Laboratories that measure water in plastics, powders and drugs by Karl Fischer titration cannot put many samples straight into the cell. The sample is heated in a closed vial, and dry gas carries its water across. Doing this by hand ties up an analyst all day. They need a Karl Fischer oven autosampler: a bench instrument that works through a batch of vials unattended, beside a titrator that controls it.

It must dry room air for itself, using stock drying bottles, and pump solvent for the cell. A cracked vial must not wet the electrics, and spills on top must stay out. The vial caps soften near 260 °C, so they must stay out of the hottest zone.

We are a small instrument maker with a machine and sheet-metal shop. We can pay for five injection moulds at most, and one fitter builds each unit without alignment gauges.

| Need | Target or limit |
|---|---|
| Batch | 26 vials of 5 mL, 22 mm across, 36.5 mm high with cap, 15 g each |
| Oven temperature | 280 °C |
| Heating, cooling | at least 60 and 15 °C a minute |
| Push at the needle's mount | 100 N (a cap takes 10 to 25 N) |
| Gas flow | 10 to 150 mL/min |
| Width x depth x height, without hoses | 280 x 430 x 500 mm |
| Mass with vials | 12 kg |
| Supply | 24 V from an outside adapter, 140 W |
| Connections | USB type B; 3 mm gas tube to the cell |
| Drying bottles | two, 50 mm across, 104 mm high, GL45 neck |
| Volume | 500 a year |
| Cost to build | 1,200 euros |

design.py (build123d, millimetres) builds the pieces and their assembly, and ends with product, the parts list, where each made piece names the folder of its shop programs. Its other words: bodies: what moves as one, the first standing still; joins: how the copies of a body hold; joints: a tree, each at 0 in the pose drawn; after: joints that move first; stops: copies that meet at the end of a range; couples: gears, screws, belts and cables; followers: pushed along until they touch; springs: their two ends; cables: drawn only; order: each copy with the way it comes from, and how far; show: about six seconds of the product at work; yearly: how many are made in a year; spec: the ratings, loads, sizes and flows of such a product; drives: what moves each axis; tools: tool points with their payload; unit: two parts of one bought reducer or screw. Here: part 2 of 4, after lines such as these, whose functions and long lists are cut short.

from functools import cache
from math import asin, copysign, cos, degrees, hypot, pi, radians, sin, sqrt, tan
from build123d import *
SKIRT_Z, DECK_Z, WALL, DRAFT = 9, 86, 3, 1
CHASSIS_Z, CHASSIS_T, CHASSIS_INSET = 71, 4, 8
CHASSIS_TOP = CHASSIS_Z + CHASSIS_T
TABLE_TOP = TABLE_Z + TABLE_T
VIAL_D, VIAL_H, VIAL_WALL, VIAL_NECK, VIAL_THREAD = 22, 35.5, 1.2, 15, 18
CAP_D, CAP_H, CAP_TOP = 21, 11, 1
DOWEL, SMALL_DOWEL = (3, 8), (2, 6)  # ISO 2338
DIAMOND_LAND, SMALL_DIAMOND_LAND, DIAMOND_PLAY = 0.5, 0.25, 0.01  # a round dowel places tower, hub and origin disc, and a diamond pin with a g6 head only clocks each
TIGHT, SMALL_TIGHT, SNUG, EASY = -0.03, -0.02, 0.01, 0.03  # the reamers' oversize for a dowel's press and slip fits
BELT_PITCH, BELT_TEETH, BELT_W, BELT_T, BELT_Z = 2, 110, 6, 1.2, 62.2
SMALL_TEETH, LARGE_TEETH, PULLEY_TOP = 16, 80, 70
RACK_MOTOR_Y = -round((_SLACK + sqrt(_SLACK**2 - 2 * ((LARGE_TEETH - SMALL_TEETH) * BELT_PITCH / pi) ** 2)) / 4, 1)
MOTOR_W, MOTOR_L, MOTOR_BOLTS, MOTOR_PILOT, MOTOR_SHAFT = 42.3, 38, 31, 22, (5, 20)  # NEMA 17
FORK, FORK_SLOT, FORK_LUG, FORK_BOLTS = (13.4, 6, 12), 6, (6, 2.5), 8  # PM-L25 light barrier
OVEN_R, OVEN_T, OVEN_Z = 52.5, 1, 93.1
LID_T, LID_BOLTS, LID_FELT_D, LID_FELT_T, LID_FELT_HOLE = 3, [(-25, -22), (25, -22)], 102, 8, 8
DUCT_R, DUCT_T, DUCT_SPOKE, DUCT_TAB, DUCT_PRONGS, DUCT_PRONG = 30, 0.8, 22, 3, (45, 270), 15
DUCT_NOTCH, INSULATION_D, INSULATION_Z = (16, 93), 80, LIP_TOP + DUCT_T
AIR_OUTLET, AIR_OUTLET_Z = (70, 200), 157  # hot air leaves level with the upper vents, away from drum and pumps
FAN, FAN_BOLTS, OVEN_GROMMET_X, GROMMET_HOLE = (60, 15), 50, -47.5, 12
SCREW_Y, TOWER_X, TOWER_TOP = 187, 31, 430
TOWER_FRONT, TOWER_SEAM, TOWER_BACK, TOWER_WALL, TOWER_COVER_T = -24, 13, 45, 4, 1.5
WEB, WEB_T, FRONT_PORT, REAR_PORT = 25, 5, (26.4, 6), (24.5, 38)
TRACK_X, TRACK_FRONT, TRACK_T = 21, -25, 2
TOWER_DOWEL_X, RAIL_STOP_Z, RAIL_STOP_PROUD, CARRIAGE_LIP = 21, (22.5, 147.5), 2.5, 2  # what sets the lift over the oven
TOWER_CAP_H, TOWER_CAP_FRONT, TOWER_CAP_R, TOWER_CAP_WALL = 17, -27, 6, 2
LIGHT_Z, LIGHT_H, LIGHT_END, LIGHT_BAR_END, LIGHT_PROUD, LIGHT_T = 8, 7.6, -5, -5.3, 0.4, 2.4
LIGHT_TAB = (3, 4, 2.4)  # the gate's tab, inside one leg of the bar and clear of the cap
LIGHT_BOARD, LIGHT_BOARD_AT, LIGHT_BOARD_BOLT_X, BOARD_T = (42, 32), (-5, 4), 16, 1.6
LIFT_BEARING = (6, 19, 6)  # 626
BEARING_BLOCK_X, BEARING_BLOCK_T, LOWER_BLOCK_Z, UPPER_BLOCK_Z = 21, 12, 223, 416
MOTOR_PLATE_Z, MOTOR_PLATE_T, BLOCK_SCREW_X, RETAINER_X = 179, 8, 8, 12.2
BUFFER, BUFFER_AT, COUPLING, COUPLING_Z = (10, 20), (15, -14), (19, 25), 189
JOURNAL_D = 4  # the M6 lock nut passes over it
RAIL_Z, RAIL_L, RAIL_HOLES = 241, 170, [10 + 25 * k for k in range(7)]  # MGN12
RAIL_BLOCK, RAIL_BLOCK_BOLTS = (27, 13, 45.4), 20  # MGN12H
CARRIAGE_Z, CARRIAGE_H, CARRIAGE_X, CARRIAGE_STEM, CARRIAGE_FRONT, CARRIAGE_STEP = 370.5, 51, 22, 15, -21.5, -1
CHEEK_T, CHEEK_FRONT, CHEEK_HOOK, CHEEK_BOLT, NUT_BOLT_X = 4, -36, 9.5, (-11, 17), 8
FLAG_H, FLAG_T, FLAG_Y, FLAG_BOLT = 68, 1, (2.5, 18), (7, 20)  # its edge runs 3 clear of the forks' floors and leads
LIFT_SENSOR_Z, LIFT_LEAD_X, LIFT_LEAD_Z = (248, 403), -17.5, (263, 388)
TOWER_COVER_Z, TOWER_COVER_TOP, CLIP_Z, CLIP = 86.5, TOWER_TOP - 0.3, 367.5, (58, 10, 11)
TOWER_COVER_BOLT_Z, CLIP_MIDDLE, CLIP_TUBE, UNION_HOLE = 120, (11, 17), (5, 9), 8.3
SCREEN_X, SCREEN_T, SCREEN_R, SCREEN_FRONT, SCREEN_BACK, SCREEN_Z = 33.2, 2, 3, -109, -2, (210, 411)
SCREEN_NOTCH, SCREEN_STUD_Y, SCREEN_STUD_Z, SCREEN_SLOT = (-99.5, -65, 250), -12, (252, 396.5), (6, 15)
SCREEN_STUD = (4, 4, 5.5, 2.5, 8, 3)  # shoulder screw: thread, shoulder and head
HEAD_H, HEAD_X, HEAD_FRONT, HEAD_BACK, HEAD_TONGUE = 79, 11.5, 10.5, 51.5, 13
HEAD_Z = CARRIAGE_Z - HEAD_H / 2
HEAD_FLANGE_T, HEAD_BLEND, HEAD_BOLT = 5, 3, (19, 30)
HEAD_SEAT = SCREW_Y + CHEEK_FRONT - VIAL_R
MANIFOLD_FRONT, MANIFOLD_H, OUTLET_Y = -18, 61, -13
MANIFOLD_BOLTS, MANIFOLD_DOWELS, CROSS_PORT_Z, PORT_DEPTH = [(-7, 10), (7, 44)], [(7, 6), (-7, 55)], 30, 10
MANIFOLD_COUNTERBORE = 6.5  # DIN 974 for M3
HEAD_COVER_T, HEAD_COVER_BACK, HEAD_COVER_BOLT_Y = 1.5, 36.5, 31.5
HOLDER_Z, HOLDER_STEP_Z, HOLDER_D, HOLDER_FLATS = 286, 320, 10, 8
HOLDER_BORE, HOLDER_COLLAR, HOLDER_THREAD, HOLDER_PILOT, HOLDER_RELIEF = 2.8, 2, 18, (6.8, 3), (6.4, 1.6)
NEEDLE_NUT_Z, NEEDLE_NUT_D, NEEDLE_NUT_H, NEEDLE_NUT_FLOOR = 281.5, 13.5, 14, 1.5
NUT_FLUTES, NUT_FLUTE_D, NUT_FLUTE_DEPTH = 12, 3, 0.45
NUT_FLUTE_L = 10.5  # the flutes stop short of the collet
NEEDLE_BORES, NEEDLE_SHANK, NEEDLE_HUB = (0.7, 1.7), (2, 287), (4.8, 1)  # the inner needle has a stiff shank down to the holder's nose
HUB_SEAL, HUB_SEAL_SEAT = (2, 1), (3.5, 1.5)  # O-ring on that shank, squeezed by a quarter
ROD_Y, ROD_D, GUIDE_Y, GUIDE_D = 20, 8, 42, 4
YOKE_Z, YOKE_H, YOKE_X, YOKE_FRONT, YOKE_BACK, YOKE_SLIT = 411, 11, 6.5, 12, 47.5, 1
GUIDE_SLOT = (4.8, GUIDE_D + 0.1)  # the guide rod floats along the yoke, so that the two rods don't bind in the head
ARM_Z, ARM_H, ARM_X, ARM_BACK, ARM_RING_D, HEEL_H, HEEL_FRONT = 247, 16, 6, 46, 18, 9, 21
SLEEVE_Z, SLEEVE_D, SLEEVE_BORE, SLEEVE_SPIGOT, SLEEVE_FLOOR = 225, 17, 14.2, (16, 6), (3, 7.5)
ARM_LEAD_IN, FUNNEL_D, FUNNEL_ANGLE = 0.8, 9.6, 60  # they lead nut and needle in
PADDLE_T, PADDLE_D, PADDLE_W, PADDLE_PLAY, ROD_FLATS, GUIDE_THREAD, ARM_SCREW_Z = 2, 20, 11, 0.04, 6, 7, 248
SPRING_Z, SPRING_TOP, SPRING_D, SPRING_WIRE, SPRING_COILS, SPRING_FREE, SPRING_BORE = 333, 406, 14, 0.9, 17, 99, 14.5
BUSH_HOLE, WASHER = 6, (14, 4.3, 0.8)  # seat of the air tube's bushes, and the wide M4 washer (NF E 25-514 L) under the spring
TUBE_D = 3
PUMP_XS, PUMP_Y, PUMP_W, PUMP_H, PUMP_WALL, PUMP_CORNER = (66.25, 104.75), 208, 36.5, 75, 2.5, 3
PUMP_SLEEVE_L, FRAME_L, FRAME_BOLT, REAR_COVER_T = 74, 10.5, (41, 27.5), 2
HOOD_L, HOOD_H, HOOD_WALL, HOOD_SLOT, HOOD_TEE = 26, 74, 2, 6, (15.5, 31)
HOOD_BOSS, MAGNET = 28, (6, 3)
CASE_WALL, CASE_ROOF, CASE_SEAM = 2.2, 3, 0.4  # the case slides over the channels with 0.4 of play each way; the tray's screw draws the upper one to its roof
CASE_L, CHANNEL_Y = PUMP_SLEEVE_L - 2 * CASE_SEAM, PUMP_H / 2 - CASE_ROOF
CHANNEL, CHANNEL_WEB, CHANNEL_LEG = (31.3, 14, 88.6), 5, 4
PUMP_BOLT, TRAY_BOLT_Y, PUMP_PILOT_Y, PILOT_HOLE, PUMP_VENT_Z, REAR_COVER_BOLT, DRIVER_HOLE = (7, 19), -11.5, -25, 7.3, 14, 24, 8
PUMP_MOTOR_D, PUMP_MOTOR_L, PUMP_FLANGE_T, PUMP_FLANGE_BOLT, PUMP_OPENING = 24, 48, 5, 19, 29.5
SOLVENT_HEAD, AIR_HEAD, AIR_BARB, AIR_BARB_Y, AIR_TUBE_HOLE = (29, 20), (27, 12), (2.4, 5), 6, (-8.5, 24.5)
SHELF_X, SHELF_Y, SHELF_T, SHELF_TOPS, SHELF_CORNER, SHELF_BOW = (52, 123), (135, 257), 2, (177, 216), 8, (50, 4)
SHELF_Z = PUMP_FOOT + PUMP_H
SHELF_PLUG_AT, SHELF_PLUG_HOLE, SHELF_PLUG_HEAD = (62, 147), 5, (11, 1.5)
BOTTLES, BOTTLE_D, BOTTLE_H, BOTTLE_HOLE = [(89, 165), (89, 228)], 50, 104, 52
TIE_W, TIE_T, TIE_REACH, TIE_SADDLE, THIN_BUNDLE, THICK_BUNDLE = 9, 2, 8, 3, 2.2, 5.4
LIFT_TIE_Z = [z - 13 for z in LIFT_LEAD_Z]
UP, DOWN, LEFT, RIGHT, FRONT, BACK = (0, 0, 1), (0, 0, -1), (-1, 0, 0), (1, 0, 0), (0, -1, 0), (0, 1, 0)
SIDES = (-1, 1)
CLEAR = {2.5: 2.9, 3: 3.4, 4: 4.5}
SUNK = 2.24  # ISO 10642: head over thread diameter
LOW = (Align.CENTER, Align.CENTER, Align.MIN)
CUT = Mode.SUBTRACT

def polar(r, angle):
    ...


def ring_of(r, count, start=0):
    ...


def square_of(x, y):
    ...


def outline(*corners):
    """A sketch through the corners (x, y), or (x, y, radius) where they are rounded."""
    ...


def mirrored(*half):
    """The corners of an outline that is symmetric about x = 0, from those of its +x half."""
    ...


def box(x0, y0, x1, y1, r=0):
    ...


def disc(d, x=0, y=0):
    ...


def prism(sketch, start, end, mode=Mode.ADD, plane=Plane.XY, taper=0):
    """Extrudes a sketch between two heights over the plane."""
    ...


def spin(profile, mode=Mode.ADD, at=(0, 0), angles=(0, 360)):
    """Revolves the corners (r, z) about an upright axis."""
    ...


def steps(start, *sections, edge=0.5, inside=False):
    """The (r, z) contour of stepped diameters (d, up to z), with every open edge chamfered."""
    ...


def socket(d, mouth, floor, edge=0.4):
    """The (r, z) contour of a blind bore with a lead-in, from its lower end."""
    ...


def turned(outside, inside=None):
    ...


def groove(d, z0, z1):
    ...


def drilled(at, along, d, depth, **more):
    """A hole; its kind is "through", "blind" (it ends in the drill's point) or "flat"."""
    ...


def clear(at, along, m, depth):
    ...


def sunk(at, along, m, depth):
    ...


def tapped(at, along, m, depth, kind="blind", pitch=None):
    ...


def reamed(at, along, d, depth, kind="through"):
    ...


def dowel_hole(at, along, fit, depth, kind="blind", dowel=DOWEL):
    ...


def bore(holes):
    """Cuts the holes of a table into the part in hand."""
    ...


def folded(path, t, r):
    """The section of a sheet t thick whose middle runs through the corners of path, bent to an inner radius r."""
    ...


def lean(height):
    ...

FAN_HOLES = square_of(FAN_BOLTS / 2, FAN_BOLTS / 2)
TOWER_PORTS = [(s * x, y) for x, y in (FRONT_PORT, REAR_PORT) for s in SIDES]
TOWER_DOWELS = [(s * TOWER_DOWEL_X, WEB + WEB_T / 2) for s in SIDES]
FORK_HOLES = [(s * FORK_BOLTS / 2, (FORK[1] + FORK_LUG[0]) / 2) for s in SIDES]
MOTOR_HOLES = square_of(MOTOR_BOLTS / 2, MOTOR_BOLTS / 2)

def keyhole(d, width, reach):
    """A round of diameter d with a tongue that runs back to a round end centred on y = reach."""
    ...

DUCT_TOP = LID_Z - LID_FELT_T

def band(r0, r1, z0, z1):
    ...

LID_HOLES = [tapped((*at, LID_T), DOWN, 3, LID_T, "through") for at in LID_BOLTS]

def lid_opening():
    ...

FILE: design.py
def make_oven_lid():
    with BuildPart() as p:
        with BuildSketch():
            Circle(OVEN_R)
            add(lid_opening(), mode=CUT)
        extrude(amount=LID_T)
        bore(LID_HOLES)
    return p.part


LID_FELT_HOLES = [*LID_BOLTS, *[polar(DUCT_R - DUCT_T / 2, a) for a in DUCT_PRONGS]]  # for the screws' tips, and the prongs that key it


def make_lid_insulation():
    with BuildPart() as p:
        with BuildSketch():
            Circle(LID_FELT_D / 2)
            add(lid_opening(), mode=CUT)
            with Locations(*LID_FELT_HOLES):
                Circle(LID_FELT_HOLE / 2, mode=CUT)
        extrude(amount=LID_FELT_T)
    return p.part


# Tower

TOWER_L = TOWER_TOP - CHASSIS_TOP
_STEP, _INNER, _END = TOWER_X - TOWER_COVER_T - 0.4, TOWER_X - TOWER_WALL, TOWER_BACK - TOWER_COVER_T
TOWER_SECTION = mirrored(
    (_STEP - 3, WEB, 1), (_STEP - 3, FRONT_PORT[1] + 5, 1), (FRONT_PORT[0] - 4, FRONT_PORT[1] + 3, 1), (FRONT_PORT[0] - 4, FRONT_PORT[1] - 3, 1),
    (_INNER, FRONT_PORT[1] - 6, 1), (_INNER, TOWER_FRONT, 0.5), (TOWER_X, TOWER_FRONT, 1), (TOWER_X, TOWER_SEAM - 0.3, 0.5), (_STEP, TOWER_SEAM - 0.3, 0.4),
    (_STEP, _END, 2), (REAR_PORT[0] - 4, _END, 1), (REAR_PORT[0] - 4, REAR_PORT[1] - 3.5, 1), (_STEP - 3, REAR_PORT[1] - 5.5, 0.5), (_STEP - 3, WEB + WEB_T, 0.5))
BLOCK_LEVELS = [MOTOR_PLATE_Z + MOTOR_PLATE_T / 2, LOWER_BLOCK_Z + BEARING_BLOCK_T / 2, UPPER_BLOCK_Z + BEARING_BLOCK_T / 2]
LIFT_SENSOR_X = -CARRIAGE_STEM - FLAG_T / 2
LIFT_SENSOR_BOLTS = [(LIFT_SENSOR_X + u, z + s * v) for s, z in zip(SIDES, LIFT_SENSOR_Z) for u, v in FORK_HOLES]
RAIL_STOPS = [(6 + DOWEL[0] / 2, RAIL_Z + z) for z in RAIL_STOP_Z]  # the 12 mm rail is pushed against them
TOWER_HOLES = [
    *[dowel_hole((*at, 0), UP, fit, DOWEL[1] - CHASSIS_T + 0.5) for at, fit in zip(TOWER_DOWELS, (SNUG, EASY))],
    *[dowel_hole((x, WEB + WEB_T, z - CHASSIS_TOP), FRONT, TIGHT, WEB_T, "through") for x, z in RAIL_STOPS],
    *[tapped((*at, 0), UP, 4, 14) for at in TOWER_PORTS],
    *[tapped((s * FRONT_PORT[0], FRONT_PORT[1], TOWER_L), DOWN, 3, 10) for s in SIDES],
    *[tapped((0, WEB + WEB_T, RAIL_Z + z - CHASSIS_TOP), FRONT, 3, WEB_T, "through") for z in RAIL_HOLES],
    *[tapped((x, WEB, z - CHASSIS_TOP), BACK, 3, WEB_T, "through") for x, z in LIFT_SENSOR_BOLTS],
    *[drilled((LIFT_SENSOR_X, WEB + WEB_T, z - CHASSIS_TOP), FRONT, GROMMET_HOLE, WEB_T) for z in LIFT_LEAD_Z],
    *[tapped((LIFT_LEAD_X + TIE_REACH, WEB + WEB_T, z - CHASSIS_TOP), FRONT, 3, WEB_T, "through") for z in LIFT_TIE_Z],
    *[clear((s * BLOCK_SCREW_X, WEB + WEB_T, z - CHASSIS_TOP), FRONT, 4, WEB_T) for z in BLOCK_LEVELS for s in SIDES],
    *[tapped((s * REAR_PORT[0], _END, z - CHASSIS_TOP), FRONT, 3, 7) for z in (TOWER_COVER_BOLT_Z, CLIP_Z) for s in SIDES],
    *[tapped((s * TOWER_X, SCREEN_STUD_Y, z - CHASSIS_TOP), (-s, 0, 0), 4, TOWER_WALL, "through") for z in SCREEN_STUD_Z for s in SIDES]]


def make_tower_profile():
    with BuildPart() as p:
        prism(outline(*TOWER_SECTION), 0, TOWER_L)
        bore(TOWER_HOLES)
    return p.part


def u_fold(half, back, tips, t):
    """The middle of a sheet that is folded to a U: outside half width, outside of the web, and the y of the legs' tips."""
    web = back - t / 2 * (1 if back > tips else -1)
    return mirrored((half - t / 2, tips), (half - t / 2, web))


TOWER_COVER_FOLD = u_fold(TOWER_X, TOWER_BACK, TOWER_SEAM, TOWER_COVER_T)
TOWER_COVER_BOLTS = [(s * REAR_PORT[0], z - TOWER_COVER_Z) for z in (TOWER_COVER_BOLT_Z, CLIP_Z) for s in SIDES]
TOWER_COVER_HOLES = [clear((x, TOWER_BACK - TOWER_COVER_T, z), BACK, 3, TOWER_COVER_T) for x, z in TOWER_COVER_BOLTS]


def make_tower_cover():
    with BuildPart() as p:
        prism(folded(TOWER_COVER_FOLD, TOWER_COVER_T, TOWER_COVER_T), 0, TOWER_COVER_TOP - TOWER_COVER_Z)
        bore(TOWER_COVER_HOLES)
    return p.part


def make_track_cover():
    with BuildPart() as p:
        with BuildSketch():
            add(box(-TRACK_X, 0, TRACK_X, TOWER_COVER_TOP - TOWER_COVER_Z, 1))
            with Locations(*[(0, z - TOWER_COVER_Z) for z in BLOCK_LEVELS[::2]]):
                Circle(CLEAR[4] / 2, mode=CUT)
        extrude(amount=TRACK_T)
    return p.part


BLOCK_PLAN = (-BEARING_BLOCK_X, TRACK_FRONT + TRACK_T, BEARING_BLOCK_X, WEB, 2)


def edge_holes(t):
    """Two threads toward the tower's web and one toward the track cover."""
    return [*[tapped((s * BLOCK_SCREW_X, WEB, t / 2), FRONT, 4, 8.5) for s in SIDES], tapped((0, BLOCK_PLAN[1], t / 2), BACK, 4, 7.5)]


BEARING_BLOCK_HOLES = [*[tapped((s * RETAINER_X, 0, 0), UP, 3, 7) for s in SIDES], tapped((*BUFFER_AT, 0), UP, 4, BEARING_BLOCK_T, "through")]
BEARING_SHOULDER_D = 16
MOTOR_PLATE_HOLES = [clear((*at, 0), UP, 3, MOTOR_PLATE_T) for at in MOTOR_HOLES]


def make_bearing_block():
    with BuildPart() as p:
        prism(box(*BLOCK_PLAN), 0, BEARING_BLOCK_T)
        bore([drilled((0, 0, 0), UP, BEARING_SHOULDER_D, BEARING_BLOCK_T), drilled((0, 0, 0), UP, *LIFT_BEARING[1:], kind="flat", countersink=LIFT_BEARING[1] + 0.6)])
        bore(BEARING_BLOCK_HOLES + edge_holes(BEARING_BLOCK_T))
    return p.part


def make_motor_plate():
    with BuildPart() as p:
        prism(box(*BLOCK_PLAN), 0, MOTOR_PLATE_T)
        bore([drilled((0, 0, 0), UP, MOTOR_PILOT + 0.1, MOTOR_PLATE_T, countersink=MOTOR_PILOT + 0.7)])
        bore(MOTOR_PLATE_HOLES + edge_holes(MOTOR_PLATE_T))
    return p.part


CARRIAGE_BACK = WEB - RAIL_BLOCK[1]
CARRIAGE_PLAN = mirrored((CARRIAGE_X, CARRIAGE_FRONT), (CARRIAGE_X, CARRIAGE_STEP), (CARRIAGE_STEM, CARRIAGE_STEP, 3), (CARRIAGE_STEM, CARRIAGE_BACK))
RAIL_BLOCK_HOLES, CARRIAGE_SEAT = square_of(RAIL_BLOCK_BOLTS / 2, RAIL_BLOCK_BOLTS / 2), CARRIAGE_BACK - 27
CARRIAGE_HOLES = [
    drilled((0, 0, CARRIAGE_H / 2), DOWN, 10.4, CARRIAGE_H, countersink=11),
    *[tapped((s * NUT_BOLT_X, 0, CARRIAGE_H / 2), DOWN, 3, 6) for s in SIDES],
    *[drilled((x, CARRIAGE_FRONT, z), BACK, 6, CARRIAGE_SEAT - CARRIAGE_FRONT, kind="flat") for x, z in RAIL_BLOCK_HOLES],
    *[clear((x, CARRIAGE_FRONT, z), BACK, 3, CARRIAGE_BACK - CARRIAGE_FRONT) for x, z in RAIL_BLOCK_HOLES],
    *[tapped((a * CARRIAGE_X, CHEEK_BOLT[0], b * CHEEK_BOLT[1]), (-a, 0, 0), 4, 9.5) for a in SIDES for b in SIDES],
    *[tapped((-CARRIAGE_STEM, FLAG_BOLT[0], s * FLAG_BOLT[1]), RIGHT, 3, 6) for s in SIDES]]


def make_carriage_block():
    with BuildPart() as p:
        prism(outline(*CARRIAGE_PLAN), -CARRIAGE_H / 2, CARRIAGE_H / 2)
        prism(box(RAIL_BLOCK[0] / 2, CARRIAGE_BACK, CARRIAGE_STEM, CARRIAGE_BACK + CARRIAGE_LIP), -CARRIAGE_H / 2, CARRIAGE_H / 2)
        bore(CARRIAGE_HOLES)
    return p.part


CHEEK_X = CARRIAGE_X + CHEEK_T
CHEEK_PLAN = ((HEAD_TONGUE + 0.1, CHEEK_FRONT), (CHEEK_X, CHEEK_FRONT), (CHEEK_X, CARRIAGE_STEP), (CARRIAGE_X, CARRIAGE_STEP),
              (CARRIAGE_X, CHEEK_FRONT + CHEEK_HOOK, 1), (HEAD_TONGUE + 0.1, CHEEK_FRONT + CHEEK_HOOK))
CHEEK_HOLES = [*[sunk((CHEEK_X, CHEEK_BOLT[0], s * CHEEK_BOLT[1]), LEFT, 4, CHEEK_T) for s in SIDES],
               *[tapped((HEAD_BOLT[0], CHEEK_FRONT, s * HEAD_BOLT[1]), BACK, 4, CHEEK_HOOK, "through") for s in SIDES]]


def make_cheek():
    with BuildPart() as p:
        prism(outline(*CHEEK_PLAN), -HEAD_H / 2, HEAD_H / 2)
        bore(CHEEK_HOLES)
    return p.part


def make_flag():
    with BuildPart() as p:
        with BuildSketch():
            add(box(FLAG_Y[0], -FLAG_H / 2, FLAG_Y[1], FLAG_H / 2, 1))
            with Locations(*[(FLAG_BOLT[0], s * FLAG_BOLT[1]) for s in SIDES]):
                Circle(CLEAR[3] / 2, mode=CUT)
        extrude(amount=FLAG_T)
    return p.part


def tower_cap_plan(inset):
    x = TOWER_X - inset
    return outline(*mirrored((x, TOWER_CAP_FRONT + inset, TOWER_CAP_R - inset), (x, TOWER_BACK - inset, 3.5 - inset)))


def light_window(end=LIGHT_END):
    """The opening for the light bar, seen from the side; it widens toward the front."""
    front, half = TOWER_CAP_FRONT - 2, LIGHT_H / 2
    wide, narrow = half + lean(LIGHT_END - front), half + lean(LIGHT_END - end)
    return outline((front, LIGHT_Z - wide), (end, LIGHT_Z - narrow, 2.5), (end, LIGHT_Z + narrow, 2.5), (front, LIGHT_Z + wide))


TOWER_CAP_BOLTS = [(s * FRONT_PORT[0], FRONT_PORT[1]) for s in SIDES]
LIGHT_BOARD_BOLTS = [(s * LIGHT_BOARD_BOLT_X, 4) for s in SIDES]


def tower_cap_skin():
    with BuildPart() as p:
        prism(tower_cap_plan(0), 0, TOWER_CAP_H, taper=DRAFT)
        fillet(p.edges().group_by(Axis.Z)[-1], 1)
        bore([sunk((*at, TOWER_CAP_H), DOWN, 3, TOWER_CAP_WALL) for at in TOWER_CAP_BOLTS])
    return p.part


def make_tower_cap():
    ceiling, board_top = TOWER_CAP_H - TOWER_CAP_WALL, LIGHT_BOARD_AT[1] + BOARD_T
    with BuildPart() as room:
        prism(tower_cap_plan(TOWER_CAP_WALL), 0, ceiling, taper=DRAFT)
        fillet(room.edges().group_by(Axis.Z)[-1], 0.7)
    with BuildPart() as p:
        add(tower_cap_skin())
        add(room.part, mode=CUT)
        for x, y in TOWER_CAP_BOLTS:
            prism(box(x - 3.2, y - 3.2, x + 3.2, y + 3.2, 1.5), 0, ceiling, taper=-DRAFT / 2)
            prism(disc(CLEAR[3], x, y), ceiling, 0, CUT, taper=-DRAFT / 2)
        for x, y in LIGHT_BOARD_BOLTS:
            prism(disc(4.6, x, y + LIGHT_BOARD_AT[0]), board_top, ceiling + 1, taper=-DRAFT)
            prism(disc(1.8, x, y + LIGHT_BOARD_AT[0]), board_top, ceiling - 0.5, CUT, taper=DRAFT / 2)
        prism(light_window(), -TOWER_X - 1, TOWER_X + 1, CUT, Plane.YZ)
    return p.part


LIGHT_LEG = TOWER_X + LIGHT_PROUD - LIGHT_T


def make_light_bar():
    reach, length, t = LIGHT_TAB
    with BuildPart() as p:
        extrude(Pos(Z=LIGHT_Z) * tower_cap_plan(-LIGHT_PROUD), LIGHT_H, both=True, taper=DRAFT)
        extrude(Pos(Z=LIGHT_Z) * tower_cap_plan(LIGHT_T - LIGHT_PROUD + 0.3), LIGHT_H, both=True, taper=-DRAFT, mode=CUT)
        prism(box(LIGHT_LEG - reach, LIGHT_BAR_END - length, LIGHT_LEG, LIGHT_BAR_END), LIGHT_Z - t / 2, LIGHT_Z + t / 2)
        prism(light_window(LIGHT_BAR_END), -TOWER_X - 1, TOWER_X + 1, Mode.INTERSECT, Plane.YZ)
    return p.part


def make_light_board():
    with BuildPart() as p:
        with BuildSketch():
            RectangleRounded(*LIGHT_BOARD, 2)
            with Locations(*LIGHT_BOARD_BOLTS):
                Circle(1.1, mode=CUT)
        extrude(amount=BOARD_T)
    return p.part


CLIP_PLAN = mirrored((CLIP[0] / 2, 0), (CLIP[0] / 2, CLIP[1], 1), (sum(CLIP_MIDDLE) - CLIP[1], CLIP[1], 6), (*CLIP_MIDDLE, 3))
CLIP_HOLES = [*[drilled((s * CLIP_TUBE[0], CLIP_TUBE[1], CLIP[2] / 2), DOWN, d, CLIP[2]) for s, d in zip(SIDES, (TUBE_D + 0.3, UNION_HOLE))],
              *[sunk((s * REAR_PORT[0], CLIP[1], 0), FRONT, 3, CLIP[1]) for s in SIDES]]


def make_tube_clip():
    with BuildPart() as p:
        prism(outline(*CLIP_PLAN), -CLIP[2] / 2, CLIP[2] / 2)
        bore(CLIP_HOLES)
    return p.part


def screen_cuts():
    """The vials' passage and the two hanging slots in each side of the screen, as (y, height over its lower edge)."""
    (width, drop), foot = SCREEN_SLOT, SCREEN_Z[0]
    y0, y1 = SCREEN_STUD_Y - width / 2, SCREEN_STUD_Y + width / 2
    with BuildSketch() as s:
        add(box(SCREEN_NOTCH[0], -10, SCREEN_NOTCH[1], SCREEN_NOTCH[2] - foot, 3))
        for z in (z - foot for z in SCREEN_STUD_Z):
            top, upper, lower = z + SCREEN_STUD[2] / 2, z - drop + width / 2, z - drop - width / 2
            add(outline((y0, top, 2), (y0, lower, 2), (SCREEN_BACK + 2, lower), (SCREEN_BACK + 2, upper), (y1, upper, 1), (y1, top, 2)))
    return s.sketch


SCREEN_FOLD = u_fold(SCREEN_X, SCREEN_FRONT, SCREEN_BACK, SCREEN_T)


def make_safety_screen():
    with BuildPart() as p:
        prism(folded(SCREEN_FOLD, SCREEN_T, SCREEN_R), 0, SCREEN_Z[1] - SCREEN_Z[0])
        prism(screen_cuts(), -SCREEN_X, SCREEN_X, CUT, Plane.YZ)
    return p.part


# Head and needle

HEAD_FLANGE = HEAD_SEAT - HEAD_FLANGE_T
HEAD_PLAN = mirrored((HEAD_X, HEAD_FRONT), (HEAD_X, HEAD_FLANGE, HEAD_BLEND), (CHEEK_X, HEAD_FLANGE), (CHEEK_X, HEAD_SEAT), (HEAD_TONGUE, HEAD_SEAT), (HEAD_TONGUE, HEAD_BACK))
ROD_BUSH, GUIDE_BUSH = (ROD_D, 10, 10, 15, 1), (GUIDE_D, 5.5, 4, 9.5, 0.75)  # flanged polymer bearings: bore, outside, length, flange
HEAD_FRONT_HOLES = [*[sunk((x, HEAD_FLANGE, HEAD_H / 2 + z), BACK, 4, HEAD_FLANGE_T) for x, z in square_of(*HEAD_BOLT)], *[tapped((x, HEAD_FRONT, z), BACK, 3, 6.5) for x, z in MANIFOLD_BOLTS],
                    *[dowel_hole((x, HEAD_FRONT, z), BACK, TIGHT, DOWEL[1] / 2) for x, z in MANIFOLD_DOWELS]]
HEAD_HOLES = [reamed((0, ROD_Y, 0), UP, ROD_BUSH[1], HEAD_H), drilled((0, GUIDE_Y, 0), UP, SPRING_BORE, SPRING_TOP - HEAD_Z, kind="flat"),
              reamed((0, GUIDE_Y, HEAD_H), DOWN, GUIDE_BUSH[1], HEAD_Z + HEAD_H - SPRING_TOP),
              *[tapped((s * HEAD_X, HEAD_COVER_BOLT_Y, MANIFOLD_H / 2), (-s, 0, 0), 4, 6) for s in SIDES]]


def make_head():
    with BuildPart() as p:
        prism(outline(*HEAD_PLAN), 0, HEAD_H)
        bore(HEAD_FRONT_HOLES + HEAD_HOLES)
    return p.part


MANIFOLD_PLAN = mirrored((HEAD_X - 0.2, MANIFOLD_FRONT, 2), (HEAD_X - 0.2, HEAD_FRONT))
MANIFOLD_SEAT, SEAL, PORT_PLUG = MANIFOLD_FRONT + 4, (3, 1.5, 1.2), (2, 8)  # O-ring: bore, cord, and the height of its seat
HOLDER_END = HOLDER_COLLAR + HOLDER_THREAD + HOLDER_PILOT[1]
HOLDER_PORT, HOLDER_TAP = HOLDER_END + SEAL[2], HOLDER_COLLAR + HOLDER_THREAD + 1.5
HUB_SEAL_FLOOR = MANIFOLD_H - PORT_DEPTH - HUB_SEAL_SEAT[1]
MANIFOLD_HOLES = [
    *[tapped((0, y, MANIFOLD_H), DOWN, 6, PORT_DEPTH - 2, "flat") for y in (0, OUTLET_Y)],
    drilled((0, 0, 0), UP, HOLDER_D + 0.2, HOLDER_COLLAR, kind="flat"), tapped((0, 0, 0), UP, 8, HOLDER_TAP, "flat", 1) | {"depth": HOLDER_PORT},
    drilled((0, 0, HOLDER_PORT), UP, HOLDER_BORE, CROSS_PORT_Z + 1.5 - HOLDER_PORT, kind="blind"), drilled((0, 0, MANIFOLD_H - PORT_DEPTH), DOWN, *HUB_SEAL_SEAT, kind="flat"),
    drilled((0, 0, HUB_SEAL_FLOOR), DOWN, NEEDLE_SHANK[0] + 0.1, HUB_SEAL_FLOOR - CROSS_PORT_Z - 1.5),
    drilled((0, OUTLET_Y, MANIFOLD_H - PORT_DEPTH), DOWN, 2, MANIFOLD_H - PORT_DEPTH - CROSS_PORT_Z + 1.5, kind="blind"),
    drilled((0, HEAD_FRONT, CROSS_PORT_Z), FRONT, PORT_PLUG[0] + 0.05, HEAD_FRONT - OUTLET_Y, kind="blind"),
    *[dowel_hole((x, HEAD_FRONT, z), FRONT, SNUG, DOWEL[1] / 2 + 0.5) for x, z in MANIFOLD_DOWELS],
    *[drilled((x, MANIFOLD_FRONT, z), BACK, MANIFOLD_COUNTERBORE, MANIFOLD_SEAT - MANIFOLD_FRONT, kind="flat") for x, z in MANIFOLD_BOLTS],
    *[clear((x, MANIFOLD_FRONT, z), BACK, 3, HEAD_FRONT - MANIFOLD_FRONT) for x, z in MANIFOLD_BOLTS]]


def make_needle_manifold():  # inside the head cover
    with BuildPart() as p:
        prism(outline(*MANIFOLD_PLAN), 0, MANIFOLD_H)
        bore(MANIFOLD_HOLES)
    return p.part


HEAD_COVER_FOLD = u_fold(HEAD_X + HEAD_COVER_T, MANIFOLD_FRONT - HEAD_COVER_T - 0.4, HEAD_COVER_BACK, HEAD_COVER_T)


def make_head_cover():
    t = HEAD_COVER_T
    with BuildPart() as p:
        prism(folded(HEAD_COVER_FOLD, t, t), 0, MANIFOLD_H)
        bore([clear((-HEAD_X - t, HEAD_COVER_BOLT_Y, MANIFOLD_H / 2), RIGHT, 4, 2 * (HEAD_X + t))])
    return p.part


HOLDER_NOSE, HOLDER_TOP, HOLDER_L = NEEDLE_NUT_Z + NEEDLE_NUT_H - HOLDER_Z, HEAD_Z + HOLDER_COLLAR - HOLDER_Z, HEAD_Z + HOLDER_END - HOLDER_Z
HOLDER_OUTSIDE = steps(0, (8, HOLDER_NOSE), (HOLDER_D, HOLDER_TOP), (8, HOLDER_TOP + HOLDER_THREAD), (HOLDER_PILOT[0], HOLDER_L), edge=0.3)
HOLDER_RELIEFS = [(HOLDER_NOSE - HOLDER_RELIEF[1], HOLDER_NOSE), (HOLDER_TOP, HOLDER_TOP + HOLDER_RELIEF[1])]
HOLDER_FLAT = (HOLDER_STEP_Z - HOLDER_Z, HEAD_Z - HOLDER_Z)
HOLDER_HOLES = [drilled((0, 0, 0), UP, HOLDER_BORE, HOLDER_L / 2 + 1), drilled((0, 0, HOLDER_L), DOWN, HOLDER_BORE, HOLDER_L / 2 + 1)]
NEEDLE_NUT_OUTSIDE = steps(0, (NEEDLE_NUT_D, NEEDLE_NUT_H), edge=1.2)
NUT_FLUTES_AT = ring_of((NEEDLE_NUT_D + NUT_FLUTE_D) / 2 - NUT_FLUTE_DEPTH, NUT_FLUTES)
NEEDLE_NUT_HOLES = [tapped((0, 0, NEEDLE_NUT_H), DOWN, 8, HOLDER_NOSE + 1.5, "flat", 1) | {"depth": NEEDLE_NUT_H - NEEDLE_NUT_FLOOR}, drilled((0, 0, NEEDLE_NUT_H), DOWN, 3, NEEDLE_NUT_H)]


def make_needle_holder():
    with BuildPart() as p:
        turned(HOLDER_OUTSIDE)
        for relief in HOLDER_RELIEFS:
            groove(HOLDER_RELIEF[0], *relief)
        for s in SIDES:
            prism(box(s * HOLDER_FLATS / 2, -HOLDER_D, s * HOLDER_D, HOLDER_D), *HOLDER_FLAT, CUT)
        bore(HOLDER_HOLES)
    return p.part


def make_needle_nut():
    with BuildPart() as p:
        turned(NEEDLE_NUT_OUTSIDE)
        bore(NEEDLE_NUT_HOLES)
        with Locations(*NUT_FLUTES_AT):
            Cylinder(NUT_FLUTE_D / 2, NUT_FLUTE_L, align=LOW, mode=CUT)
    return p.part


# Vial elevator

YOKE_BOLT_Y = (ROD_Y + GUIDE_Y) / 2 + 0.5
YOKE_PLAN = mirrored((YOKE_X, YOKE_FRONT, YOKE_X - 1), (YOKE_X, YOKE_BACK, 1))
YOKE_BORES = [reamed((0, ROD_Y, YOKE_H), DOWN, ROD_D, YOKE_H)]
YOKE_HOLES = [tapped((-YOKE_X, YOKE_BOLT_Y, YOKE_H / 2), RIGHT, 4, YOKE_X, "through"), sunk((YOKE_X, YOKE_BOLT_Y, YOKE_H / 2), LEFT, 4, YOKE_X - YOKE_SLIT / 2)]


def guide_slot():
    with BuildSketch() as s:
        with Locations((0, GUIDE_Y)):
            SlotOverall(*GUIDE_SLOT, rotation=90)
    return s.sketch

def make_yoke():
    with BuildPart() as p:
        prism(outline(*YOKE_PLAN), 0, YOKE_H)
        bore(YOKE_BORES + YOKE_HOLES)
        prism(guide_slot(), 0, YOKE_H, CUT)
        prism(box(-YOKE_SLIT / 2, 0, YOKE_SLIT / 2, GUIDE_Y), 0, YOKE_H, CUT)
    return p.part


ROD_TANG = PADDLE_T - 0.2
ROD_Z = TABLE_TOP - ROD_TANG
ROD = steps(0, (ROD_D, YOKE_Z + YOKE_H - ROD_Z), edge=0.3)
ROD_FLAT = (ARM_SCREW_Z - ROD_Z - 3, ARM_SCREW_Z - ROD_Z + 3)


def make_elevator_rod():
    with BuildPart() as p:
        turned(ROD)
        for s in SIDES:
            prism(box(s * ROD_FLATS / 2, -ROD_D, s * ROD_D, ROD_D), 0, ROD_TANG, CUT)
        prism(box(-ROD_D, ROD_D / 2 - 0.5, ROD_D, ROD_D), *ROD_FLAT, CUT)
    return p.part


GUIDE_Z = ARM_Z + ARM_H - GUIDE_THREAD
GUIDE = steps(0, (GUIDE_D, YOKE_Z + YOKE_H - GUIDE_Z), edge=0.5)
CLIP_GROOVE = (3.2, SPRING_Z - 1.5 - GUIDE_Z, SPRING_Z - 0.8 - GUIDE_Z)  # for a DIN 6799 clip


def make_guide_rod():
    with BuildPart() as p:
        turned(GUIDE)
        groove(*CLIP_GROOVE)
    return p.part


def arm_plan():
    with BuildSketch() as s:
        Circle(ARM_RING_D / 2)
        add(outline(*mirrored((ARM_X, 0), (ARM_X, ARM_BACK, 1))))
        fillet([v for v in s.vertices() if abs(abs(v.X) - ARM_X) < 0.01 and v.Y < ARM_RING_D], 6.5)
    return s.sketch


ARM_ROD_BORE = [reamed((0, ROD_Y, -HEEL_H), UP, ROD_D + 0.02, ARM_H + HEEL_H), tapped((0, GUIDE_Y, ARM_H), DOWN, 4, GUIDE_THREAD + 1.2)]
ARM_HOLES = [drilled((0, ARM_BACK, ARM_SCREW_Z - ARM_Z), FRONT, 4.5, 12, kind="blind"), tapped((0, ARM_BACK - 12, ARM_SCREW_Z - ARM_Z), FRONT, 4, ARM_BACK - 12 - ROD_Y - 3, "through")]


def make_arm():
    with BuildPart() as p:
        prism(arm_plan(), -HEEL_H, ARM_H)
        prism(box(-ARM_RING_D, -ARM_RING_D, ARM_RING_D, HEEL_FRONT), -HEEL_H, 0, CUT)
        bore([drilled((0, 0, ARM_H), DOWN, SLEEVE_BORE, ARM_H, countersink=SLEEVE_BORE + 2 * ARM_LEAD_IN), drilled((0, 0, 0), UP, *SLEEVE_SPIGOT, kind="flat")])
        bore(ARM_ROD_BORE + ARM_HOLES)
    return p.part


SLEEVE_L = ARM_Z - SLEEVE_Z + SLEEVE_SPIGOT[1] - 0.2
SLEEVE_OUTSIDE = steps(0, (SLEEVE_D, ARM_Z - SLEEVE_Z), (SLEEVE_SPIGOT[0] - 0.04, SLEEVE_L), edge=0.3)
SLEEVE_INSIDE = socket(SLEEVE_BORE, SLEEVE_L, SLEEVE_FLOOR[1], 0.2)
FUNNEL_TIP = SLEEVE_FLOOR[1] - FUNNEL_D / 2 / tan(radians(FUNNEL_ANGLE / 2))


def make_sleeve():
    with BuildPart() as p:
        turned(SLEEVE_OUTSIDE, [(SLEEVE_FLOOR[0] / 2, z) for z in (0, SLEEVE_FLOOR[1])] + SLEEVE_INSIDE)
        spin([(0, FUNNEL_TIP), (FUNNEL_D / 2, SLEEVE_FLOOR[1]), (0, SLEEVE_FLOOR[1])], CUT)
    return p.part


def paddle_eye():
    """It is broached to the rod's tang, which clocks the paddle for welding."""
    with BuildSketch() as s:
        Circle((ROD_D + PADDLE_PLAY) / 2)
        Rectangle(ROD_FLATS + PADDLE_PLAY, 2 * ROD_D, mode=Mode.INTERSECT)
    return s.sketch


def make_paddle():
    with BuildPart() as p:
        with BuildSketch():
            add(keyhole(PADDLE_D, PADDLE_W, ROD_Y))
            add(Pos(0, ROD_Y) * paddle_eye(), mode=CUT)
        extrude(amount=PADDLE_T)
    return p.part


def make_stripper_spring():
    with BuildPart() as p:
        Cylinder(SPRING_D / 2, SPRING_TOP - SPRING_Z, align=LOW)
        Cylinder(SPRING_D / 2 - SPRING_WIRE, SPRING_TOP - SPRING_Z, align=LOW, mode=CUT)
    return p.part


# Pump modules: x is their width, y their height and z points to the front

def pump_plan(inset, r=None, height=PUMP_H):
    x, y = PUMP_W / 2 - inset, height / 2 - inset
    return mirrored((x, -y, r or PUMP_CORNER), (x, y, r or PUMP_CORNER))


MODULE_BOLTS = [(s * PUMP_BOLT[0], -PUMP_BOLT[1]) for s in SIDES]  # behind the motor; the driver comes through the top
SLEEVE_HOLES = [*[clear((x, -PUMP_H / 2, z), BACK, 4, CASE_WALL) for x, z in MODULE_BOLTS], drilled((0, -PUMP_H / 2, -PUMP_PILOT_Y), BACK, PILOT_HOLE, CASE_WALL),
                *[drilled((x, PUMP_H / 2, z), FRONT, DRIVER_HOLE, CASE_ROOF) for x, z in MODULE_BOLTS], clear((0, PUMP_H / 2, -TRAY_BOLT_Y), FRONT, 4, CASE_ROOF)]
CASE_ROOM = mirrored(*[(PUMP_W / 2 - CASE_WALL, y, 1) for y in (CASE_WALL - PUMP_H / 2, CHANNEL_Y)])


def make_pump_case():
    with BuildPart() as p:
        prism(outline(*pump_plan(0)), -CASE_L / 2, CASE_L / 2)
        prism(outline(*CASE_ROOM), -CASE_L / 2, CASE_L / 2, CUT)
        bore(SLEEVE_HOLES)
    return p.part


CHANNEL_SECTION = mirrored((CHANNEL[0] / 2, 0, 4), (CHANNEL[0] / 2, CHANNEL[1], 0.5), (CHANNEL[0] / 2 - CHANNEL_LEG, CHANNEL[1], 0.5), (CHANNEL[0] / 2 - CHANNEL_LEG, CHANNEL_WEB, 0.5))
CHANNEL_BOLT = CHANNEL_Y - FRAME_BOLT[1]
CHANNEL_HOLES = [*[tapped((a * CHANNEL[0] / 2, CHANNEL_BOLT, b * FRAME_BOLT[0]), (-a, 0, 0), 2.5, CHANNEL_LEG, "through") for a in SIDES for b in SIDES],
                 *[drilled((x, 0, z), BACK, DRIVER_HOLE, CHANNEL_WEB) for x, z in [*MODULE_BOLTS, (0, -PUMP_PILOT_Y)]],
                 tapped((0, 0, -TRAY_BOLT_Y), BACK, 4, CHANNEL_WEB, "through")]


def make_pump_channel():
    with BuildPart() as p:
        prism(outline(*CHANNEL_SECTION), -CHANNEL[2] / 2, CHANNEL[2] / 2)
        bore(CHANNEL_HOLES)
    return p.part


FRAME_POCKET, FRAME_POCKET_R = FRAME_L - PUMP_WALL, 3.5
FRAME_SIDE_HOLES = [sunk((a * PUMP_W / 2, b * FRAME_BOLT[1], FRAME_BOLT[0] - PUMP_SLEEVE_L / 2), (-a, 0, 0), 2.5, PUMP_WALL) for a in SIDES for b in SIDES]
FRONT_FRAME_HOLES = [*[clear((0, s * PUMP_FLANGE_BOLT, FRAME_POCKET), UP, 3, PUMP_WALL) for s in SIDES], *[drilled((0, s * HOOD_BOSS, FRAME_POCKET), UP, MAGNET[0] + 0.1, PUMP_WALL) for s in SIDES],
                     drilled((*AIR_TUBE_HOLE, FRAME_POCKET), UP, BUSH_HOLE, PUMP_WALL)]
PUMP_VENTS, REAR_COVER_BOLTS = [(0, s * PUMP_VENT_Z) for s in (-1, 0, 1)], [(0, s * REAR_COVER_BOLT) for s in SIDES]
REAR_FRAME_HOLES = [*[drilled((*at, FRAME_POCKET), UP, BUSH_HOLE, PUMP_WALL) for at in PUMP_VENTS], *[tapped((*at, FRAME_POCKET), UP, 2.5, PUMP_WALL, "through") for at in REAR_COVER_BOLTS]]
REAR_COVER_HOLES = [sunk((*at, REAR_COVER_T), DOWN, 2.5, REAR_COVER_T) for at in REAR_COVER_BOLTS]


def pump_frame(holes):
    with BuildPart() as p:
        prism(outline(*pump_plan(0)), 0, FRAME_L)
        prism(outline(*pump_plan(PUMP_WALL, FRAME_POCKET_R)), 0, FRAME_POCKET, CUT)
        bore(FRAME_SIDE_HOLES + holes)
    return p.part


def make_front_frame():
    return pump_frame(FRONT_FRAME_HOLES + [drilled((0, 0, FRAME_POCKET), UP, PUMP_OPENING, PUMP_WALL)])


def make_rear_frame():
    return pump_frame(REAR_FRAME_HOLES)


def make_rear_cover():
    with BuildPart() as p:
        prism(outline(*pump_plan(0, height=HOOD_H)), 0, REAR_COVER_T)
        bore([drilled((*at, 0), UP, BUSH_HOLE, REAR_COVER_T) for at in PUMP_VENTS] + REAR_COVER_HOLES)
    return p.part


def hood_skin():
    with BuildPart() as p:
        prism(outline(*pump_plan(0, height=HOOD_H)), 0, HOOD_L, taper=DRAFT)
        fillet(p.edges().group_by(Axis.Z)[-1], 2)
    return p.part


def hood_slots():
    """The tube's slot across the front, and the upright slot that ends it in each side, as (y, z)."""
    half, z = HOOD_SLOT / 2, HOOD_TEE[0]
    with BuildSketch() as tee:
        with Locations((0, z)):
            SlotOverall(HOOD_TEE[1], HOOD_SLOT)
    return outline(*mirrored((half, z), (half + lean(HOOD_L + 1 - z), HOOD_L + 1))), tee.sketch


def make_pump_hood():
    ceiling = HOOD_L - HOOD_WALL
    with BuildPart() as room:
        prism(outline(*pump_plan(HOOD_WALL, 1.5, HOOD_H)), 0, ceiling, taper=DRAFT)
        fillet(room.edges().group_by(Axis.Z)[-1], 0.7)
    with BuildPart() as p:
        add(hood_skin())
        add(room.part, mode=CUT)
        for s in SIDES:
            prism(disc(MAGNET[0] + 2.4, 0, s * HOOD_BOSS), 0, ceiling + 1, taper=-DRAFT / 2)
            prism(box(-0.6, s * HOOD_BOSS, 0.6, s * (HOOD_H / 2 - 1.5)), 0, ceiling + 0.5, taper=-DRAFT / 2)
            prism(disc(MAGNET[0] - 0.6, 0, s * HOOD_BOSS), 0, ceiling, CUT, taper=DRAFT / 2)
            prism(disc(MAGNET[0] + 0.2, 0, s * HOOD_BOSS), 0, MAGNET[1], CUT)
        for slot in hood_slots():
            prism(slot, -PUMP_W, PUMP_W, CUT, Plane.YZ)
    return p.part


SHELF_W, SHELF_L = SHELF_X[1] - SHELF_X[0], SHELF_Y[1] - SHELF_Y[0]
SHELF_LEVELS = [z - SHELF_T / 2 - SHELF_Z for z in SHELF_TOPS]
SHELF_BOLTS = [(x - SHELF_X[0], PUMP_Y + TRAY_BOLT_Y - SHELF_Y[0]) for x in PUMP_XS]
SHELF_BOTTLES = [(x - SHELF_X[0], y - SHELF_Y[0]) for x, y in BOTTLES]
TRAY_FOLD = [(0, SHELF_T / 2), (SHELF_W - SHELF_T / 2, SHELF_T / 2), (SHELF_W - SHELF_T / 2, SHELF_LEVELS[0] - SHELF_T / 2)]
SHELF_FOLD = [(SHELF_W, SHELF_LEVELS[0]), (SHELF_T / 2, SHELF_LEVELS[0]), (SHELF_T / 2, SHELF_LEVELS[1]), (SHELF_W, SHELF_LEVELS[1])]


def make_bottle_tray():
    with BuildPart() as p:
        prism(folded(TRAY_FOLD, SHELF_T, SHELF_T), -SHELF_L, 0, plane=Plane.XZ)
        bore([clear((*at, 0), UP, 4, SHELF_T) for at in SHELF_BOLTS])
    return p.part


def make_bottle_holder():
    t, x = SHELF_T, SHELF_BOTTLES[0][0]
    with BuildSketch() as bow:
        with BuildLine():
            ThreePointArc((x - SHELF_BOW[0] / 2, 0), (x, -SHELF_BOW[1]), (x + SHELF_BOW[0] / 2, 0))
            Line((x - SHELF_BOW[0] / 2, 0), (x + SHELF_BOW[0] / 2, 0))
        make_face()
    with BuildPart() as p:
        prism(folded(SHELF_FOLD, t, t), -SHELF_L, 0, plane=Plane.XZ)
        fillet(p.edges().filter_by(Axis.Z).group_by(Axis.Z)[-1], SHELF_CORNER)
        for z in SHELF_LEVELS:
            prism(bow.sketch, z - t / 2, z + t / 2)
        bore([drilled((*at, 0), UP, BOTTLE_HOLE, SHELF_LEVELS[1] + t) for at in SHELF_BOTTLES])
        bore([drilled((*at, 0), UP, 8.5, SHELF_LEVELS[1] + t) for at in SHELF_BOLTS])  # for the tray's screws and their driver
        bore([drilled((SHELF_PLUG_AT[0] - SHELF_X[0], SHELF_PLUG_AT[1] - SHELF_Y[0], 0), UP, SHELF_PLUG_HOLE, SHELF_LEVELS[1] + t)])
    return p.part


# Bought parts

def round_part(outside, inside=None):
    with BuildPart() as p:
        turned(outside, inside)
    return p.part


def tube_part(outer, inner, z0, z1):
    return round_part([(outer / 2, z0), (outer / 2, z1)], [(inner / 2, z0), (inner / 2, z1)])


@cache
def make_screw(name):
    standard, size = name.split()
    d, length = map(float, size.lstrip("M").split("x"))
    cap = {3: 5.5, 4: 7}.get(d, 0) / 2
    head, key = {
        "ISO4762": ([(cap, 0), (cap, 0.9 * d), (0.9 * cap, d)], {3: 2.5, 4: 3}.get(d)),
        "ISO7380": ([(0.95 * d, 0), (0.95 * d, 0.1 * d), (0.78 * d, 0.35 * d), (0.42 * d, 0.55 * d)], {3: 2, 4: 2.5}.get(d)),
        "ISO10642": ([(SUNK * d / 2, 0)], {2.5: 1.5, 3: 2, 4: 2.5}.get(d)),
        "ISO4026": ([(d / 2, 0)], d / 2),
        "TAPPING": ([(0.95 * d, 0), (0.95 * d, 0.48 * d), (0.62 * d, 0.83 * d)], None)}[standard]
    tip = [(0.1 * d, -length), (d / 2, 0.8 * d - length)] if standard == "TAPPING" else [(0.39 * d, -length), (d / 2, 0.11 * d - length)]
    neck = {"ISO10642": [(d / 2, -(SUNK - 1) * d / 2)], "ISO4026": []}.get(standard, [(d / 2, 0)])
    with BuildPart() as p:
        turned(tip + neck + head)
        with BuildSketch(Plane.XY.offset(head[-1][1])):
            if key:
                RegularPolygon(key / 2, 6, major_radius=False)
            else:
                Rectangle(d, d / 4)
                Rectangle(d / 4, d)
        extrude(amount=-0.45 * d, mode=CUT)
    return p.part


def make_shoulder_screw(m, thread_l, shoulder_d, shoulder_l, head_d, head_h):
    """Its shoulder seats on z = 0."""
    with BuildPart() as p:
        turned(steps(-thread_l, (m, 0), edge=0.3)[:2] + [(m / 2, 0), (shoulder_d / 2, 0), (shoulder_d / 2, shoulder_l), (head_d / 2, shoulder_l), (head_d / 2, shoulder_l + head_h, 0.6)])
        with BuildSketch(Plane.XY.offset(shoulder_l + head_h)):
            RegularPolygon(1.25, 6, major_radius=False)
        extrude(amount=-0.7 * head_h, mode=CUT)
    return p.part


def make_bearing(bore_d, outer_d, width):
    """Inner and outer ring; the shields lie below the faces."""
    split, land = bore_d + 0.32 * (outer_d - bore_d), (outer_d - 0.24 * (outer_d - bore_d)) / 2
    inside = [(land, 0), (land, 0.3), (split / 2 + 0.05, 0.3), (split / 2 + 0.05, width - 0.3), (land, width - 0.3), (land, width)]
    return tube_part(split, bore_d, 0, width), round_part([(outer_d / 2, 0), (outer_d / 2, width)], inside)


def make_stepper():
    """Stator and rotor; the face lies at z = 0 and the leads leave at +y."""
    d, length = MOTOR_SHAFT
    with BuildPart() as stator:
        Box(MOTOR_W, MOTOR_W, MOTOR_L, align=(Align.CENTER, Align.CENTER, Align.MAX))
        chamfer(stator.edges().filter_by(Axis.Z), 4)
        Cylinder(MOTOR_PILOT / 2, 2, align=LOW)
        prism(disc(d + 0.1), 4 - MOTOR_L, 2, CUT)
        prism(disc(22.2), 9 - MOTOR_L, -9, CUT)
        bore([drilled((*at, 0), DOWN, 3, 5, kind="flat") for at in MOTOR_HOLES])
    with BuildPart() as rotor:
        prism(disc(d), 4.1 - MOTOR_L, length)
        prism(disc(22), 9.1 - MOTOR_L, -9.1)
        prism(box(-d, -d, d, 0.5 - d / 2), 4, length, CUT)
    return stator.part, rotor.part


def pulley_r(teeth):
    return teeth * BELT_PITCH / pi / 2 - 0.25  # GT2: the tips lie 0.25 under the pitch line


PULLEY_SCREW_Z = 56.5


def make_pulley(teeth, bore_d, hub_d, z0, screw, way):
    """Flanged GT2 pulley with its hub down and a set screw; its top is z = 0."""
    r, low = pulley_r(teeth), BELT_Z - 0.8 - PULLEY_TOP
    with BuildPart() as p:
        turned([(hub_d / 2, z0 - PULLEY_TOP), (hub_d / 2, low - 1), (r + 2.2, low - 1), (r + 2.2, low), (r, low), (r, -1), (r + 2.2, -1), (r + 2.2, 0)], [(bore_d / 2, z0 - PULLEY_TOP), (bore_d / 2, 0)])
        with BuildSketch(Plane.XY.offset(low)):
            with PolarLocations(r - 0.15, teeth):
                Circle(0.6)
        extrude(amount=-1 - low, mode=CUT)
        bore([drilled((0, 0, PULLEY_SCREW_Z - PULLEY_TOP), way, screw, hub_d / 2, kind="flat")])
    return p.part


def make_belt():
    def loop(more):
        big, small = pulley_r(LARGE_TEETH) + more, pulley_r(SMALL_TEETH) + more
        a = asin((big - small) / -RACK_MOTOR_Y)
        (x0, y0), (x1, y1) = (big * cos(a), -big * sin(a)), (small * cos(a), RACK_MOTOR_Y - small * sin(a))
        with BuildSketch() as s:
            with BuildLine():
                ThreePointArc((x0, y0), (0, big), (-x0, y0))
                Line((-x0, y0), (-x1, y1))
                ThreePointArc((-x1, y1), (0, RACK_MOTOR_Y - small), (x1, y1))
                Line((x1, y1), (x0, y0))
            make_face()
        return s.sketch
    with BuildPart() as p:
        prism(loop(BELT_T), 0, BELT_W)
        prism(loop(0), 0, BELT_W, CUT)
    return p.part


def make_fork():
    """Fork light barrier: its back lies at z = 0, the gap runs along y, and the lug points to +y."""
    w, t, h = FORK
    with BuildPart() as p:
        Box(w, t, h, align=LOW)
        prism(box(-FORK_SLOT / 2, -t, FORK_SLOT / 2, t), 4, h, CUT)
        prism(box(-w / 2, 0, w / 2, t / 2 + FORK_LUG[0]), 0, FORK_LUG[1])
        bore([drilled((*at, 0), UP, 3.2, FORK_LUG[1]) for at in FORK_HOLES])
    return p.part


def make_rail():
    """MGN12 rail and its block; the rail's back lies at y = 0."""
    w, h, length = RAIL_BLOCK
    section = mirrored((6, 0), (6, -4.5), (5, -5.5), (6, -6.5), (6, -8))
    with BuildPart() as rail:
        prism(outline(*section), 0, RAIL_L)
        bore([drilled((0, -8, z), BACK, d, depth, kind="flat") for z in RAIL_HOLES for d, depth in ((3.5, 8), (6, 4.5))])
    with BuildPart() as block:
        prism(box(-w / 2, -h, w / 2, -3), -length / 2, length / 2)
        prism(outline(*mirrored((6.03, 0), (6.03, -4.5), (5.03, -5.5), (6.03, -6.5), (6.03, -8.03))), -length, length, CUT)
        bore([drilled((x, -h, z), BACK, 3, 4, kind="flat") for x, z in RAIL_BLOCK_HOLES])
    return rail.part, block.part


JOURNAL_Z, COUPLING_SCREWS_Z = COUPLING_Z + 12, (COUPLING_Z + 4, COUPLING_Z + 19)
COUPLING_BORES, LOCK_THREAD_Z = (MOTOR_SHAFT[0], JOURNAL_D), COUPLING_Z + COUPLING[1] + 0.5
SCREW_SEAT, UPPER_BEARING_Z = LOWER_BLOCK_Z + LIFT_BEARING[2], UPPER_BLOCK_Z + BEARING_BLOCK_T - LIFT_BEARING[2]


def make_lead_screw():
    """Tr8x2 screw with machined ends, from its shoulder, and its flanged nut."""
    d = LIFT_BEARING[0]
    with BuildPart() as screw:
        turned(steps(JOURNAL_Z - SCREW_SEAT, (JOURNAL_D, LOCK_THREAD_Z - SCREW_SEAT), (d, 0), (8, UPPER_BEARING_Z - 1 - SCREW_SEAT), (d, UPPER_BEARING_Z + LIFT_BEARING[2] - SCREW_SEAT), edge=0.4))
        prism(box(-d, -d, d, 0.5 - JOURNAL_D / 2), JOURNAL_Z - SCREW_SEAT, JOURNAL_Z - SCREW_SEAT + 11, CUT)
    with BuildPart() as nut:
        turned([(5.1, -11.5), (5.1, 0), (11, 0), (11, 3.5)], [(4.03, -11.5), (4.03, 3.5)])
        bore([drilled((s * NUT_BOLT_X, 0, 0), UP, 3.5, 3.5) for s in SIDES])
    return screw.part, nut.part


def make_coupling():
    d, length = COUPLING
    with BuildPart() as p:
        turned(steps(0, (d, length)), steps(0, (COUPLING_BORES[0], 11), (COUPLING_BORES[1], length), edge=0.3, inside=True))
        bore([drilled((0, 0, z - COUPLING_Z), FRONT, 4, d / 2, kind="flat") for z in COUPLING_SCREWS_Z])
    return p.part


def make_nut(m, flats, height, collar=0):
    """Hexagon nut; the collar holds a lock nut's nylon ring."""
    with BuildPart() as p:
        with BuildSketch():
            RegularPolygon(flats / 2, 6, major_radius=False)
            Circle(m / 2, mode=CUT)
        extrude(amount=height)
        spin([(0, 0), (flats / 2, 0), (0.6 * flats, 0.08 * flats), (0.6 * flats, height - 0.08 * flats), (flats / 2, height), (0, height)], Mode.INTERSECT)
        if collar:
            spin([(m / 2, height), (0.47 * flats, height), (0.4 * flats, height + collar), (m / 2, height + collar)])
    return p.part


def make_diamond_pin(size, head, land, edge):
    """Locating pin with a round shank; its head is relieved along x, the line to the round dowel, and bears on two lands."""
    d, length = size
    with BuildPart() as p:
        turned([*steps(0, size, edge=edge)[:2], (d / 2, length - head), *steps(length - head, (d - DIAMOND_PLAY, length), edge=edge)])
        with BuildSketch(Plane.XY.offset(length)):
            Circle(d)
            add(outline(*mirrored((land / 2, -d / 2), (0.4 * d, 0), (land / 2, d / 2))), mode=CUT)
        extrude(amount=-head, mode=CUT)
    return p.part


def make_e_clip():
    with BuildPart() as p:
        prism(disc(7), 0, 0.6)
        prism(disc(CLIP_GROOVE[0]), 0, 0.6, CUT)
        prism(outline(*mirrored((1.35, 0), (1.6, 4))), 0, 0.6, CUT)
    return p.part


def make_flanged_bush(bore_d, outer_d, length, flange_d, flange_t):
    seat = outer_d / 2 + 0.04  # a press fit in an H7 bore
    return round_part([(seat, flange_t - length), (seat, 0), (flange_d / 2, 0), (flange_d / 2, flange_t)], [(bore_d / 2 + 0.03, flange_t - length), (bore_d / 2 + 0.03, flange_t)])


def make_o_ring(bore_d, cord):
    with BuildPart() as p:
        Torus((bore_d + cord) / 2, cord / 2)
    return p.part


def make_cable_bush(length):
    """Its flange stands on z = 0."""
    seat = BUSH_HOLE / 2 + 0.1
    return round_part([(seat, -length), (seat, 0), (4, 0), (4, 1)], [(2, -length), (2, 1)])


def make_grommet(t):
    """For a wall t thick that stands on z = 0."""
    return round_part([(8, -1.5), (8, 0), (GROMMET_HOLE / 2, 0), (GROMMET_HOLE / 2, t), (8, t), (8, t + 1.5)], [(4.5, -1.5), (4.5, t + 1.5)])


def make_blanking_plug():
    """Its head stands on z = 0."""
    (d, h), seat = SHELF_PLUG_HEAD, SHELF_PLUG_HOLE / 2 + 0.1
    return round_part([(seat - 0.5, -SHELF_T - 1.5), (seat + 0.4, -SHELF_T), (seat, -SHELF_T), (seat, 0), (d / 2, 0), (d / 2, h, 1)])


def make_insulation():
    """Pipe sleeve; the air outlet is cut from it with a knife"""
    h = DUCT_TOP - INSULATION_Z
    with BuildPart() as p:
        spin(band(DUCT_R - 0.7, INSULATION_D / 2, 0, h))
        spin(band(DUCT_R - 2, INSULATION_D, AIR_OUTLET_Z - INSULATION_Z, h), CUT, angles=AIR_OUTLET)
    return p.part


def make_fan():
    w, t = FAN
    with BuildPart() as p:
        prism(box(-w / 2, -w / 2, w / 2, w / 2, 4), 0, t)
        prism(disc(w - 3), 0, t, CUT)
        prism(disc(26), 0, t - 1)
        with PolarLocations(20, 4):
            Box(19, 2.5, 2, align=LOW)
        with Locations(*[Rot(Z=360 * k / 7) * Pos(19.5, 0, t / 2 + 0.5) * Rot(X=40) for k in range(7)]):
            Box(15, 11, 1)
        bore([drilled((*at, 0), UP, 3.5, t) for at in FAN_HOLES])
    return p.part


def make_cut_out():
    """Screw-in thermal cut-out with two tabs below."""
    with BuildPart() as p:
        turned([(7.5, -11), (7.5, 0), (2, 0), (2, 4)])
        with Locations((0, -4, -15), (0, 4, -15)):
            Box(4.8, 0.8, 4, align=LOW)
    return p.part


def make_vial():
    r, neck, w = VIAL_D / 2, VIAL_NECK / 2, VIAL_WALL
    return round_part([(r, 0, 1.5), (r, 21, 2.5), (neck, 24, 1), (neck, 27), (VIAL_THREAD / 2, 27.5), (VIAL_THREAD / 2, VIAL_H)],
                      [(0, 0), (0, w), (r - w, w, 0.8), (r - w, 20.4, 1.5), (neck - w, 23.4, 2), (neck - w, VIAL_H)])


def make_vial_cap(pierced=0):
    z, top = VIAL_H + CAP_TOP - CAP_H, VIAL_H + CAP_TOP
    return round_part([(CAP_D / 2, z), (CAP_D / 2, top, 2), (5, top), (4.5, top - 0.6)],
                      [(VIAL_THREAD / 2, z), (VIAL_THREAD / 2, VIAL_H), (pierced / 2, VIAL_H), (pierced / 2, top - 0.6)])
